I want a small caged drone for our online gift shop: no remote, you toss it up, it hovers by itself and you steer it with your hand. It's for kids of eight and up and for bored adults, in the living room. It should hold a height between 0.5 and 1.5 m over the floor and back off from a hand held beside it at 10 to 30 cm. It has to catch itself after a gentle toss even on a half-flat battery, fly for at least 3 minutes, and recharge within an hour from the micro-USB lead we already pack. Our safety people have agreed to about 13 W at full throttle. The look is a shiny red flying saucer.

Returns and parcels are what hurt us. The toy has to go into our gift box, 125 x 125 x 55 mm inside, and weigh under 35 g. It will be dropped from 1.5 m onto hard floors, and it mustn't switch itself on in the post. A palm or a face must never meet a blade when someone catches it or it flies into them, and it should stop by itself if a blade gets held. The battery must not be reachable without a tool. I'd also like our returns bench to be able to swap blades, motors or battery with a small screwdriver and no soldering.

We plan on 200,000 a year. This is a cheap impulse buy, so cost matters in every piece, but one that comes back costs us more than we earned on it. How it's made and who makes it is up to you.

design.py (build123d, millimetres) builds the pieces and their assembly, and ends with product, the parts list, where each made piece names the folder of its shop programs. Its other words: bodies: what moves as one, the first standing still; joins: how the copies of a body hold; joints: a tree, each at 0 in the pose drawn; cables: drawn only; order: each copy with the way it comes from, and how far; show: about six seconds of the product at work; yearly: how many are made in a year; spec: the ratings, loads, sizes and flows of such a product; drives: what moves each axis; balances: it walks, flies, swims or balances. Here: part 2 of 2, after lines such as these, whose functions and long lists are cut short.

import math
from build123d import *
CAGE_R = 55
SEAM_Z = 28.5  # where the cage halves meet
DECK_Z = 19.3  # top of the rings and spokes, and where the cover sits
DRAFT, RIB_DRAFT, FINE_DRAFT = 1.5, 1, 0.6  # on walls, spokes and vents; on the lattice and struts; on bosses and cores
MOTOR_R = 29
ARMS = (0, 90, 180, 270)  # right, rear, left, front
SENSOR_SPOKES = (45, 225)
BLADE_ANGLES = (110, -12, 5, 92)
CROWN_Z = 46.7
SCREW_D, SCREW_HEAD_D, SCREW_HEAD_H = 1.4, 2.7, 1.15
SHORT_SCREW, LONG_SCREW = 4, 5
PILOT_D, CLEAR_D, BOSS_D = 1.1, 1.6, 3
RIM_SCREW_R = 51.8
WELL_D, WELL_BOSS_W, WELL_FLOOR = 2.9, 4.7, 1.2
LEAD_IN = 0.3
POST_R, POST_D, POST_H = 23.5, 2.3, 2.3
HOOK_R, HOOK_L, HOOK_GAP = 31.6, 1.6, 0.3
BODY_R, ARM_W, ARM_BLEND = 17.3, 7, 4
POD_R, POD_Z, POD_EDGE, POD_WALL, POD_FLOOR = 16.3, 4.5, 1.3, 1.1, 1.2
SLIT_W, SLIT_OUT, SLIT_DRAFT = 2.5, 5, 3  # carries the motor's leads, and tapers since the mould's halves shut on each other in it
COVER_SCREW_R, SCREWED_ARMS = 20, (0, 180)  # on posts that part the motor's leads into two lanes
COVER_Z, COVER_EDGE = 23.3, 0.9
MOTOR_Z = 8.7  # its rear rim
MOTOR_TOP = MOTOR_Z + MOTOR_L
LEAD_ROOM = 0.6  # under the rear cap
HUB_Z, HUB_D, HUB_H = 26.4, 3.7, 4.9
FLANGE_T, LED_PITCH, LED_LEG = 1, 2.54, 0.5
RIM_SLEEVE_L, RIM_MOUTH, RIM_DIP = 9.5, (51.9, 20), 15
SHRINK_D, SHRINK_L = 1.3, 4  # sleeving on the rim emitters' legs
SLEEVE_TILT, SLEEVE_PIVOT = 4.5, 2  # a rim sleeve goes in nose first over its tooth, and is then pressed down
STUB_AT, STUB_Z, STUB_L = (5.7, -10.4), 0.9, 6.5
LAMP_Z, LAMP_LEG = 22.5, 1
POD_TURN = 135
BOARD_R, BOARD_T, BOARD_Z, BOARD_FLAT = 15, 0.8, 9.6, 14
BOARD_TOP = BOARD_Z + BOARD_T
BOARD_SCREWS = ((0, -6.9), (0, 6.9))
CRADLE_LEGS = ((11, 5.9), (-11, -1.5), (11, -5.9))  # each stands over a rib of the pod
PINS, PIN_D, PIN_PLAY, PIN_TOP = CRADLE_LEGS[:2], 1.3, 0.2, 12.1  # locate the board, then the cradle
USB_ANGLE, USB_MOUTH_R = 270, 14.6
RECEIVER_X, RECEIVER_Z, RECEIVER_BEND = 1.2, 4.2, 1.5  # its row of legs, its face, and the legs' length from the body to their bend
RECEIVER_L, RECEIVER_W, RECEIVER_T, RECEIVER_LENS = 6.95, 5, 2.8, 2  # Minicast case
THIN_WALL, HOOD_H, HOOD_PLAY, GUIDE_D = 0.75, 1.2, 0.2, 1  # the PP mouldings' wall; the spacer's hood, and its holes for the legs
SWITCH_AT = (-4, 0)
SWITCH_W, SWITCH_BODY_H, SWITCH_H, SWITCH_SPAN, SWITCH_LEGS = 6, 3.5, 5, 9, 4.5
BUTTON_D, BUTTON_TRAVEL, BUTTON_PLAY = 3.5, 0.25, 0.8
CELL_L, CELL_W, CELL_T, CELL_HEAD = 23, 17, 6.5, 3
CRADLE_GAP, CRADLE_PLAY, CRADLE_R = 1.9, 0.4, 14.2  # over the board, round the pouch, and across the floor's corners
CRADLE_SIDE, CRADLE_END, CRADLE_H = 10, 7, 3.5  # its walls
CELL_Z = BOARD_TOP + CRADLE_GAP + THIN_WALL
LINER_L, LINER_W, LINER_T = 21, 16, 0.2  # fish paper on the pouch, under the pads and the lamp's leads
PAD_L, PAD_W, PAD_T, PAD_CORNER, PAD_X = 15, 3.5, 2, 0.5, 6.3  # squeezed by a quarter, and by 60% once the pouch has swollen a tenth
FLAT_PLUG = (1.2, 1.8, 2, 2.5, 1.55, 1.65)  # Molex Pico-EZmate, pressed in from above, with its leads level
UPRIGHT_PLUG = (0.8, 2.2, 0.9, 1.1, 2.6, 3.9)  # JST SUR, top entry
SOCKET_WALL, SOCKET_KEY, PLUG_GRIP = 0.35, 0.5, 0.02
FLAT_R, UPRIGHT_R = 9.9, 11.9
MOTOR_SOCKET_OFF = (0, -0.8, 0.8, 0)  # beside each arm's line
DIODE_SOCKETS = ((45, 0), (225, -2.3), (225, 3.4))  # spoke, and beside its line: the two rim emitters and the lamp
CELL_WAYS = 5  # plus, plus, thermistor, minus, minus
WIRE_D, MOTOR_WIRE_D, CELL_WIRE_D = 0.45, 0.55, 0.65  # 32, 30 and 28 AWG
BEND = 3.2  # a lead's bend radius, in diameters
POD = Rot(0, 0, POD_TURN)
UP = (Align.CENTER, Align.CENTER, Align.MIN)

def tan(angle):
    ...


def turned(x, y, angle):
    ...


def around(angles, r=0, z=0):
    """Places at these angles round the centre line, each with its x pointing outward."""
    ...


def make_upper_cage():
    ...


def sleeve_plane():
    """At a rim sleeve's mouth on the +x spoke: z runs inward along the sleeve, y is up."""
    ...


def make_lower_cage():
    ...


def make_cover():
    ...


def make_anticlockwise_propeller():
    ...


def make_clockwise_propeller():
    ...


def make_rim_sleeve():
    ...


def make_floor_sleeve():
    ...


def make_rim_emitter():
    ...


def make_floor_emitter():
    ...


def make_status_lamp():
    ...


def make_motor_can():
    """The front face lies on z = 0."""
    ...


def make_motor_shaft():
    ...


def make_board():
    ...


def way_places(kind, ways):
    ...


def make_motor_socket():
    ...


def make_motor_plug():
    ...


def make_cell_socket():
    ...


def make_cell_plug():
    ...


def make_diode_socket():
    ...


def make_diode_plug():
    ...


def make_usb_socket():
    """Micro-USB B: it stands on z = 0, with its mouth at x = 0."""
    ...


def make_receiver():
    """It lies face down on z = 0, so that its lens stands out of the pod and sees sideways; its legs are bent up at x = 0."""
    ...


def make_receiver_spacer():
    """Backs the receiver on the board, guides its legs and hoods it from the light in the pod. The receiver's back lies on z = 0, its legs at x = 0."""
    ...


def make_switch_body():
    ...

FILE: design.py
def make_switch_button():
    with BuildPart() as button:
        with Locations((0, 0, SWITCH_BODY_H - 0.8)):
            Cylinder(BUTTON_D / 2, SWITCH_H - SWITCH_BODY_H + 0.8, align=UP)
        chamfer(button.edges().group_by(Axis.Z)[-1], 0.15)
    return button.part


def tape(along_x, along_y, thick):
    with BuildPart() as blank:
        with BuildSketch():
            RectangleRounded(along_x, along_y, PAD_CORNER)
        extrude(amount=thick)
    return blank.part


def make_cell_pad():
    return tape(PAD_W, PAD_L, PAD_T)


def make_cell_liner():
    return tape(LINER_L, LINER_W, LINER_T)


def make_cell_cradle():
    """A smooth floor over the board's parts and screws, with four walls round the pouch, on three hollow legs. The pouch lies on z = 0."""
    half_l, half_w = CELL_L / 2 + CRADLE_PLAY, CELL_W / 2 + CRADLE_PLAY
    hole = (PIN_D + PIN_PLAY) / 2
    with BuildPart() as cradle:
        with BuildSketch():
            Rectangle(2 * (half_l + THIN_WALL), CELL_W)
            Rectangle(CRADLE_SIDE + 0.4, 2 * (half_w + THIN_WALL))
            Circle(CRADLE_R, mode=Mode.INTERSECT)
        extrude(amount=-THIN_WALL, taper=DRAFT)
        for angles, r, long in (((0, 180), half_l, CRADLE_END), ((90, 270), half_w, CRADLE_SIDE)):
            with BuildPart(mode=Mode.PRIVATE) as wall:
                with BuildSketch(Plane.XY):
                    with Locations((r + THIN_WALL, 0)):
                        Rectangle(THIN_WALL + 0.05, long, align=(Align.MAX, Align.CENTER))
                extrude(amount=CRADLE_H, taper=FINE_DRAFT)
                chamfer(wall.edges().group_by(Axis.Z)[-1].sort_by(Axis.X)[0], LEAD_IN)
            with Locations(*around(angles)):
                add(wall.part)
        with Locations(*[(x, y, -THIN_WALL - CRADLE_GAP) for x, y in CRADLE_LEGS]):
            Cone(hole + THIN_WALL, hole + THIN_WALL + 0.03, CRADLE_GAP, align=UP)
            Cone(hole + 0.02, hole, CRADLE_GAP, align=UP, mode=Mode.SUBTRACT)
    return cradle.part


def make_cell():
    """A pouch with its protection board under tape at the -x end."""
    with BuildPart() as cell:
        with Locations((CELL_HEAD / 2, 0, 0)):
            Box(CELL_L - CELL_HEAD, CELL_W, CELL_T, align=UP)
        fillet(cell.edges(), 1.2)
        with Locations((-CELL_L / 2, 0, CELL_T / 2)):
            Box(CELL_HEAD + 1, CELL_W - 3, CELL_T - 1.5, align=(Align.MIN, Align.CENTER, Align.CENTER))
    return cell.part


def tapping_screw(length):
    """Pan head, cross recess; the head bears on z = 0."""
    with BuildPart() as screw:
        Cylinder(SCREW_HEAD_D / 2, SCREW_HEAD_H, align=UP)
        fillet(screw.edges().group_by(Axis.Z)[-1], 0.5)
        with BuildSketch(Plane.XZ):
            Polygon((0, -length), (0.15, -length), (SCREW_D / 2, 0.8 * SCREW_D - length), (SCREW_D / 2, 0), (0, 0), align=None)
        revolve(axis=Axis.Z)
        with Locations((0, 0, SCREW_HEAD_H)):
            with PolarLocations(0, 2, angular_range=180):
                Box(1.5, 0.35, 1.3, mode=Mode.SUBTRACT)
    return screw.part


def make_short_screw():
    return tapping_screw(SHORT_SCREW)


def make_long_screw():
    return tapping_screw(LONG_SCREW)


FLIP = Rot(180, 0, 0)
MOTORS = around(ARMS, MOTOR_R, MOTOR_TOP)
ROTORS = [Pos(*turned(MOTOR_R, 0, arm), HUB_Z) * Rot(0, 0, angle) for arm, angle in zip(ARMS, BLADE_ANGLES)]
MOTOR_SOCKETS = [Rot(0, 0, arm) * Pos(FLAT_R, off, BOARD_TOP) for arm, off in zip(ARMS, MOTOR_SOCKET_OFF)]
DIODE_PLACES = [Rot(0, 0, spoke) * Pos(UPRIGHT_R, off, BOARD_TOP) for spoke, off in DIODE_SOCKETS]
CELL_SOCKET = POD * Pos(FLAT_R, 0, BOARD_TOP)
SWITCH_PLACE = POD * Pos(*SWITCH_AT, BOARD_Z) * Rot(0, 0, 90) * FLIP
RIM_SLEEVES = [place * Location(sleeve_plane()) for place in around(SENSOR_SPOKES)]

if __name__ == "__main__":
    can, shaft, short_screw, long_screw = make_motor_can(), make_motor_shaft(), make_short_screw(), make_long_screw()
    anticlockwise, clockwise = make_anticlockwise_propeller(), make_clockwise_propeller()
    rim_sleeve, rim_emitter, pad = make_rim_sleeve(), make_rim_emitter(), make_cell_pad()
    motor_socket, motor_plug, diode_socket, diode_plug = make_motor_socket(), make_motor_plug(), make_diode_socket(), make_diode_plug()
    assembly = Compound(children=[
        Location((0, 0, 0)) * make_lower_cage(),  # Lower cage-1
        Location((0, 0, 0)) * make_upper_cage(),  # Upper cage-1
        Location((0, 0, 0)) * make_cover(),  # Cover-1
        *[place * can for place in MOTORS[0::2]],  # Anticlockwise motor can
        *[place * shaft for place in MOTORS[0::2]],  # Anticlockwise motor shaft
        *[place * anticlockwise for place in ROTORS[0::2]],  # Anticlockwise propeller
        *[place * can for place in MOTORS[1::2]],  # Clockwise motor can
        *[place * shaft for place in MOTORS[1::2]],  # Clockwise motor shaft
        *[place * clockwise for place in ROTORS[1::2]],  # Clockwise propeller
        *[place * rim_sleeve for place in RIM_SLEEVES],  # Rim sleeve
        *[place * Pos(0, 0, RIM_SLEEVE_L + FLANGE_T) * FLIP * rim_emitter for place in RIM_SLEEVES],  # Rim emitter
        Location((*STUB_AT, STUB_Z)) * make_floor_sleeve(),  # Floor sleeve-1
        Location((*STUB_AT, BOARD_Z)) * POD * FLIP * make_floor_emitter(),  # Floor emitter-1
        POD * Pos(0, 0, LAMP_Z) * make_status_lamp(),  # Status lamp-1
        POD * Pos(0, 0, BOARD_Z) * make_board(),  # Control board-1
        POD * around([USB_ANGLE], USB_MOUTH_R, BOARD_Z)[0] * FLIP * make_usb_socket(),  # Charging socket-1
        POD * Pos(RECEIVER_X, 0, RECEIVER_Z) * make_receiver(),  # Infrared receiver-1
        POD * Pos(RECEIVER_X, 0, RECEIVER_Z + RECEIVER_T) * make_receiver_spacer(),  # Receiver spacer-1
        SWITCH_PLACE * make_switch_body(),  # Power switch body-1
        SWITCH_PLACE * make_switch_button(),  # Power switch button-1
        *[place * motor_socket for place in MOTOR_SOCKETS],  # Motor socket
        *[place * motor_plug for place in MOTOR_SOCKETS],  # Motor plug
        *[place * diode_socket for place in DIODE_PLACES],  # Diode socket
        *[place * diode_plug for place in DIODE_PLACES],  # Diode plug
        CELL_SOCKET * make_cell_socket(),  # Cell socket-1
        CELL_SOCKET * make_cell_plug(),  # Cell plug-1
        POD * Pos(0, 0, CELL_Z) * make_cell_cradle(),  # Cell cradle-1
        POD * Pos(0, 0, CELL_Z) * make_cell(),  # Cell-1
        POD * Pos(0, 0, CELL_Z + CELL_T) * make_cell_liner(),  # Cell liner-1
        *[POD * Pos(side * PAD_X, 0, CELL_Z + CELL_T + LINER_T) * pad for side in (-1, 1)],  # Cell pad
        *[POD * Pos(x, y, BOARD_TOP) * short_screw for x, y in BOARD_SCREWS],  # Short screw
        *[place * short_screw for place in around(SCREWED_ARMS, COVER_SCREW_R, COVER_Z - SCREW_HEAD_H)],  # Short screw
        *[place * FLIP * long_screw for place in around(ARMS, RIM_SCREW_R, SEAM_Z - WELL_FLOOR)],  # Long screw
    ])


def wire(finish, d, *points):
    return {"d": d, "finish": finish, "through": [["frame", list(at), list(way)] for at, way in points]}


def on_spoke(angle, points):
    """Points and directions, given for the +x spoke, turned to this one."""
    return [((*turned(at[0], at[1], angle), at[2]), (*turned(way[0], way[1], angle), way[2])) for at, way in points]


INWARD, ABOVE, BELOW = [-1, 0, 0], [0, 0, 1], [0, 0, -1]
FLAT_MOUTH = (FLAT_R + FLAT_PLUG[3] - SOCKET_WALL, BOARD_TOP + 1.1)  # radius and height at which the leads enter a flat plug
UPRIGHT_MOUTH = (UPRIGHT_R, BOARD_TOP + UPRIGHT_PLUG[-1])


def motor_lead(arm, off, side):
    """From the brush cap up the slit, along its lane beside the post, and down to its plug; side -1 is the plus lead."""
    bend, (r, z) = BEND * MOTOR_WIRE_D, FLAT_MOUTH
    slit, y, lane, way = MOTOR_R - SLIT_OUT + 0.65, side * 0.3, side * (BOSS_D / 2 + 0.45), off + side * FLAT_PLUG[0] / 2
    low, high, drop = MOTOR_Z - LEAD_ROOM / 2, DECK_Z - 0.6, r + SOCKET_WALL + bend
    dx, dy = turned(-bend, 0, -side * 25)
    by_post = [((slit + dx, y + dy, high), (dx, dy, 0)), ((COVER_SCREW_R, lane, high), INWARD)] if arm in SCREWED_ARMS else [((slit - bend, y, high), INWARD)]
    return on_spoke(arm, [((MOTOR_R - 0.8, y, MOTOR_Z), (-1, 0, -0.4)), ((slit + bend, y, low), INWARD), ((slit, y, low + bend), ABOVE), ((slit, y, high - bend), ABOVE),
                          *by_post, ((drop + bend, way, high), INWARD), ((drop, way, high - bend), BELOW),
                          ((drop, way, z + bend), BELOW), ((drop - bend, way, z), INWARD), ((r, way, z), INWARD)])


def sensor_lead(spoke, off, side):
    """From a rim emitter's leg under the hook, over the spoke and through the cover's notch to its plug."""
    leg = sleeve_plane().from_local_coords((-side * LED_PITCH / 2, 0, RIM_SLEEVE_L + FLANGE_T + SHRINK_L))
    y, (r, z) = side * 0.3, UPRIGHT_MOUTH
    return on_spoke(spoke, [(tuple(leg), INWARD), ((HOOK_R + 3.5, side * 0.8, DECK_Z + 1.8), (-1, 0, -1.5)), ((HOOK_R, y, DECK_Z - 0.25), INWARD), ((POST_R, y * 2, DECK_Z + 2.3), INWARD),
                            ((BODY_R, y, DECK_Z + 0.7), INWARD), ((POD_R - 0.5, y, DECK_Z + 0.7), INWARD), ((r, off + side * UPRIGHT_PLUG[0] / 2, z + 1), BELOW),
                            ((r, off + side * UPRIGHT_PLUG[0] / 2, z), BELOW)])


def cell_lead(k):
    """From the cell's head along its side and round its far end to way k of its plug: long enough to plug in with the cell laid aside."""
    bend, (r, z), way = BEND * CELL_WIRE_D, FLAT_MOUTH, way_places(FLAT_PLUG, CELL_WAYS)[k]
    head, side, rise, high = CELL_HEAD / 2 - CELL_L / 2, -CELL_W / 2 - 1.8, r + SOCKET_WALL + bend, z + 2 * bend + k * CELL_WIRE_D
    return on_spoke(POD_TURN, [((head, 1.5 - CELL_W / 2, high), (0, -1, 0)), ((head + 3.3, side, high), (1, 0, 0)), ((CRADLE_SIDE / 2, side, high), (1, 0, 0)),
                               ((CELL_L / 2 - 1.3, side + 1.1, high), (1, 0.3, 0)), ((rise - 0.3, way - bend, high), (0.3, 1, 0)), ((rise, way, high - bend), BELOW),
                               *([((rise, way, z + bend), BELOW)] if k else []), ((rise - bend, way, z), INWARD), ((r, way, z), INWARD)])


def lamp_lead(spoke, off, side):
    """From the lamp's leg in a loop between the pads, so that the cover can be laid aside, and down to its plug."""
    bend, (r, z) = BEND * WIRE_D, UPRIGHT_MOUTH
    y, level, turn, way = side * LED_PITCH / 2, LAMP_Z - LAMP_LEG - bend, -CELL_W / 2 + 2, off + side * UPRIGHT_PLUG[0] / 2
    back = y + side * 2 * bend
    return on_spoke(spoke, [((0, y, LAMP_Z - LAMP_LEG), BELOW), ((-bend, y, level), INWARD), ((turn, y, level), INWARD), ((turn - bend, y + side * bend, level), (0, side, 0)),
                            ((turn, back, level), (1, 0, 0)), ((0, back, level), (1, 0, 0)), ((r - 2, way, level), (1, 0, 0)), ((r, way, level - 2), BELOW), ((r, way, z), BELOW)])


RED = "#9c0f0a metallic paint"
MOTOR = "coreless motor 6 x 15, shaft 0.8 x 6.5, 3.7 V, 59000 rpm free, 0.9 A loaded, "
SWITCH = "tactile switch 6 x 6 x 5, surface mount, 3.5 N"
CELL = ("lithium polymer pouch cell 651723, 3.7 V, 170 mAh, 30 C steady, 60 C in bursts, 2 C charge, with 10k NTC thermistor"
        " and protection board against short circuit, overcharge and deep discharge")
PLUGS = [f"{kind} plug-{n + 1}" for kind, count in (("Motor", len(ARMS)), ("Diode", len(DIODE_SOCKETS)), ("Cell", 1)) for n in range(count)]
SOCKETS = [name.replace("plug", "socket") for name in PLUGS]
ROTOR_NAMES = ("right", "rear", "left", "front")
ROTOR_PARTS = [(("Anticlockwise", "Clockwise")[k % 2], k // 2 + 1) for k in range(4)]
CANS, SHAFTS, PROPS = ([f"{hand} {part}-{n}" for hand, n in ROTOR_PARTS] for part in ("motor can", "motor shaft", "propeller"))


def sensor_steps(n, spoke):
    """The sleeve goes nose first into its window and is pressed down before its tooth; then the diode is pushed into it."""
    pivot = sleeve_plane().from_local_coords((0, 0, SLEEVE_PIVOT))
    turn = {"at": [*turned(pivot.X, 0, spoke), pivot.Z], "axis": [*turned(0, 1, spoke), 0], "angle": SLEEVE_TILT}
    return [{"put": [f"Rim sleeve-{n}"], "turn": turn, "from": [*turned(-1, 0, spoke), tan(RIM_DIP + SLEEVE_TILT)], "travel": 14},
            {"put": [f"Rim emitter-{n}"], "from": [*turned(-1, 0, spoke), tan(RIM_DIP)], "travel": 14}]


product = {
    "name": "Caged hand-controlled mini drone",
    "yearly": 200000,
    "pieces": {
        "Lower cage": {"folder": "lower_cage", "material": "ABS", "finish": RED},
        "Upper cage": {"folder": "upper_cage", "material": "ABS", "finish": RED},
        "Cover": {"folder": "cover", "material": "ABS", "finish": RED},
        "Anticlockwise propeller": {"folder": "anticlockwise_propeller", "material": "PA6", "finish": "black plastic"},
        "Clockwise propeller": {"folder": "clockwise_propeller", "material": "PA6", "finish": "black plastic"},
        "Rim sleeve": {"folder": "rim_sleeve", "material": "PP", "finish": "black plastic"},
        "Floor sleeve": {"folder": "floor_sleeve", "material": "PP", "finish": "black plastic"},
        "Receiver spacer": {"folder": "receiver_spacer", "material": "PP", "finish": "black plastic"},
        "Cell cradle": {"folder": "cell_cradle", "material": "PP", "finish": "black plastic"},
        "Cell pad": {"folder": "cell_pad", "material": "foam", "finish": "black foam"},
        "Cell liner": {"folder": "cell_liner", "material": "card", "finish": "#3f5a48 paper"},  # fish paper
        "Control board": {"folder": "control_board", "material": "FR4", "finish": "green"},
        "Anticlockwise motor can": {"bought": MOTOR + "black and white leads", "material": "steel, nickel plated", "finish": "nickel", "grams": 1.6},
        "Anticlockwise motor shaft": {"bought": MOTOR + "black and white leads", "material": "stainless steel", "finish": "steel", "grams": 0.09},
        "Clockwise motor can": {"bought": MOTOR + "red and blue leads", "material": "steel, nickel plated", "finish": "nickel", "grams": 1.6},
        "Clockwise motor shaft": {"bought": MOTOR + "red and blue leads", "material": "stainless steel", "finish": "steel", "grams": 0.09},
        "Rim emitter": {"bought": "infrared LED 3 mm, 940 nm, 1.3 V, 100 mA in pulses, sleeved legs, on leads", "material": "epoxy", "finish": "black plastic", "grams": 0.12},  # a clear lens and black sleeving
        "Floor emitter": {"bought": "infrared LED 3 mm, 940 nm, 1.3 V, 100 mA in pulses", "material": "epoxy", "finish": "clear", "grams": 0.08},
        "Status lamp": {"bought": "green LED 5 x 7 mm without flange, clear lens, 2.1 V, 20 mA, 0.04 W, on leads", "material": "epoxy", "finish": "clear", "grams": 0.18},
        "Infrared receiver": {"bought": "infrared receiver TSOP38238, 38 kHz, 2.5 to 5.5 V, 0.002 W, legs bent", "material": "epoxy", "finish": "black plastic", "grams": 0.25},
        "Charging socket": {"bought": "micro-USB B socket, surface mount, 5 V 1 A", "material": "stainless steel", "finish": "steel", "grams": 0.2},
        "Power switch body": {"bought": SWITCH, "material": "pa6", "finish": "black plastic", "grams": 0.25},
        "Power switch button": {"bought": SWITCH, "material": "pom", "finish": "black plastic", "grams": 0.03},
        "Motor socket": {"bought": "connector Molex Pico-EZmate 78171-0002, 2 ways, keyed, surface mount, 2.5 A", "material": "lcp", "finish": "black plastic", "grams": 0.03},
        "Motor plug": {"bought": "connector plug Molex Pico-EZmate 78172-0002, 2 ways, keyed, crimped, 2.5 A", "material": "pa6", "finish": "white plastic", "grams": 0.02},
        "Cell socket": {"bought": "connector Molex Pico-EZmate 78171-0005, 5 ways, keyed, surface mount, 2.5 A a way", "material": "lcp", "finish": "black plastic", "grams": 0.06},
        "Cell plug": {"bought": "connector plug Molex Pico-EZmate 78172-0005, 5 ways, keyed, crimped, 2.5 A a way", "material": "pa6", "finish": "white plastic", "grams": 0.05},
        "Diode socket": {"bought": "connector JST BM02B-SURS, 2 ways, keyed, surface mount, 0.5 A", "material": "pa6", "finish": "white plastic", "grams": 0.02},
        "Diode plug": {"bought": "connector plug JST 02SUR-32S, 2 ways, keyed, 0.5 A", "material": "pa6", "finish": "white plastic", "grams": 0.015},
        "Cell": {"bought": CELL, "material": "foil pouch, lithium polymer", "finish": "silver foil", "grams": 4.6},
        "Short screw": {"bought": "TAPPING 1.4x4"},
        "Long screw": {"bought": "TAPPING 1.4x5"},
    },
    "bodies": {"frame": ["Lower cage-1"], **{name: [shaft, prop] for name, shaft, prop in zip(ROTOR_NAMES, SHAFTS, PROPS)}, "button": ["Power switch button-1"]},
    "joins": [
        # Each press fit grips on crush ribs or flats, not on its whole bore
        *[[can, "Lower cage-1", "press"] for can in CANS],
        *[[prop, shaft, "press"] for prop, shaft in zip(PROPS, SHAFTS)],
        *[[f"Rim emitter-{n}", f"Rim sleeve-{n}", "press"] for n in (1, 2)],
        *[[f"Rim sleeve-{n}", "Lower cage-1", "press"] for n in (1, 2)],
        ["Floor sleeve-1", "Lower cage-1", "press"],
        ["Status lamp-1", "Cover-1", "press"],
        *[[male, female, "press"] for male, female in zip(PLUGS, SOCKETS)],
        *[[part, "Control board-1", "solder"] for part in ("Floor emitter-1", "Charging socket-1", "Infrared receiver-1", "Power switch body-1", *SOCKETS)],
        # The pads and the liner are self-adhesive, and peel off
        *[[part, "Cell liner-1", "glue"] for part in ("Cell pad-1", "Cell pad-2", "Cell-1")],
    ],
    "joints": [
        *[{"name": f"{name} rotor", "type": "hinge", "on": "frame", "moves": name, "at": [*turned(MOTOR_R, 0, arm), MOTOR_TOP], "axis": ABOVE} for name, arm in zip(ROTOR_NAMES, ARMS)],
        {"name": "power button", "type": "slide", "on": "frame", "moves": "button", "at": [*turned(*SWITCH_AT, POD_TURN), BOARD_Z - SWITCH_H], "axis": ABOVE, "range": [0, BUTTON_TRAVEL]},
    ],
    # Direct drive: 0.6 mN m/A, 1.74 ohm. With a figure of merit of 0.5 and 16% lost on cage and body, a rotor hovers at 28,000 rpm and 0.39 mN m.
    # Full throttle is 31,000 rpm and 12 g a rotor at half charge, in all 1.26 times the weight of 32 g after that loss; a full cell gives 1.4 times.
    "drives": [{"joint": f"{name} rotor", "by": [can, shaft], "rated": 0.00052, "peak": 0.0012, "speed": 31000 * 6, "brake": False} for name, can, shaft in zip(ROTOR_NAMES, CANS, SHAFTS)],
    "balances": True,
    # Rails: VBAT 3.7 V from the cell (5.1 A steady, 10 A in bursts) through J2, on two 28 AWG leads a pole and the board's inner planes:
    # 2.6 A hovering, 3.8 A at full throttle, 8 A with all four rotors stalled. 3.0 V, 200 mA from the regulator U3, for the controller U1,
    # the inertial sensor U2 and the receiver U5. VBUS 5 V from the socket J1 to the charger U4: 235 mA, only while the cell's thermistor reads 5 to 45 C.
    # VBUS also switches U3 on: U1 keeps the motors off, and lights the red lamp D5 until U4 reports the cell full.
    # Motors: J3 to J6, each 0.9 A running and 2 A stalled between VBAT and its transistor Q1 to Q4 (5 A), with a flywheel diode, on two 30 AWG leads.
    # No brakes or encoders. U1 reads the cell's current on the shunt R19, and stops all motors once it has been 0.5 A over what the throttles ask for 0.2 s.
    # Rim emitters: J7 and J8, pulses of 70 mA through Q7 and Q8. Floor emitter: 32 mA through Q5, on its own legs. Lamp: J9, 8 mA from U1.
    # The button SW1 switches U3 on, and U1 then holds it on. Held for about 1.5 s, SW1 resets U1 through Q6 whatever its program does: the gates fall,
    # the motors stop, and U3 goes off.
    # U1 also reads SW1 and VBUS. Locked at the factory, it keeps the motors off and lets U3 go again until VBUS has come on; two short presses on VBUS lock it again.
    "cables": [
        *[wire(f"{colour} plastic", MOTOR_WIRE_D, *motor_lead(arm, off, side)) for k, (arm, off) in enumerate(zip(ARMS, MOTOR_SOCKET_OFF))
          for side, colour in zip((-1, 1), (("white", "black"), ("red", "blue"))[k % 2])],
        *[wire(f"{colour} plastic", WIRE_D, *lead(*place, side)) for lead, place in zip((sensor_lead, sensor_lead, lamp_lead), DIODE_SOCKETS)
          for side, colour in ((1, "#d9784a"), (-1, "black"))],
        *[wire(f"{colour} plastic", CELL_WIRE_D, *cell_lead(k)) for k, colour in enumerate(("red", "red", "yellow", "black", "black"))],
    ],
    # Motors, diodes and cell come with their plugs on their leads. All plugs are pressed home in the open pod, while cell and cover lie beside it
    "order": [
        {"put": ["Lower cage-1"]},
        {"put": ["Floor sleeve-1"], "from": BELOW, "travel": 10},
        {"group": "eye", "steps": [{"put": ["Infrared receiver-1"]}, {"put": ["Receiver spacer-1"], "from": ABOVE, "travel": 8}]},
        {"group": "electronics", "steps": [
            {"put": ["Control board-1"]},
            {"put": SOCKETS, "from": ABOVE, "travel": 10},
            {"put": ["Charging socket-1"], "from": BELOW, "travel": 10},
            {"put": ["Power switch body-1", "Power switch button-1"], "from": BELOW, "travel": 10},
            {"put": ["Floor emitter-1"], "from": BELOW, "travel": 10},
            {"put": ["@eye"], "from": BELOW, "travel": 10}]},
        {"put": ["@electronics"], "from": ABOVE, "travel": 35},
        {"put": ["Short screw-1", "Short screw-2"], "from": ABOVE, "travel": 30},
        *[{"put": [can, shaft], "from": ABOVE, "travel": 25} for can, shaft in zip(CANS, SHAFTS)],
        *[step for n, spoke in enumerate(SENSOR_SPOKES, 1) for step in sensor_steps(n, spoke)],
        {"put": PLUGS, "from": ABOVE, "travel": 25},
        {"put": ["Cell cradle-1"], "from": ABOVE, "travel": 25},
        {"group": "pack", "steps": [{"put": ["Cell-1"]}, {"put": ["Cell liner-1"], "from": ABOVE, "travel": 5}, {"put": ["Cell pad-1", "Cell pad-2"], "from": ABOVE, "travel": 5}]},
        {"put": ["@pack"], "from": ABOVE, "travel": 25},
        {"group": "lid", "steps": [{"put": ["Cover-1"]}, {"put": ["Status lamp-1"], "from": ABOVE, "travel": 15}]},
        {"put": ["@lid"], "from": ABOVE, "travel": 20},
        {"put": ["Short screw-3", "Short screw-4"], "from": ABOVE, "travel": 25},
        {"put": PROPS, "from": ABOVE, "travel": 10},
        {"put": ["Upper cage-1"], "from": ABOVE, "travel": 15},
        {"put": [f"Long screw-{n}" for n in range(1, 5)], "from": BELOW, "travel": 35},
    ],
    "show": [
        {"move": {"power button": BUTTON_TRAVEL}, "seconds": 0.3},
        {"move": {"power button": 0}, "light": True, "seconds": 0.3},
        *[{"move": {f"{name} rotor": angle * (-1) ** k for k, name in enumerate(ROTOR_NAMES)}, "seconds": seconds, "steady": True} for angle, seconds in ((360, 1.2), (1440, 1.4), (5040, 2.8))],
    ],
    "spec": {
        "size": [2 * CAGE_R, 2 * CAGE_R, CROWN_Z],
        "grams": 28,
        "volts": 3.7,
        "watts": 13,  # at full throttle
    },
}
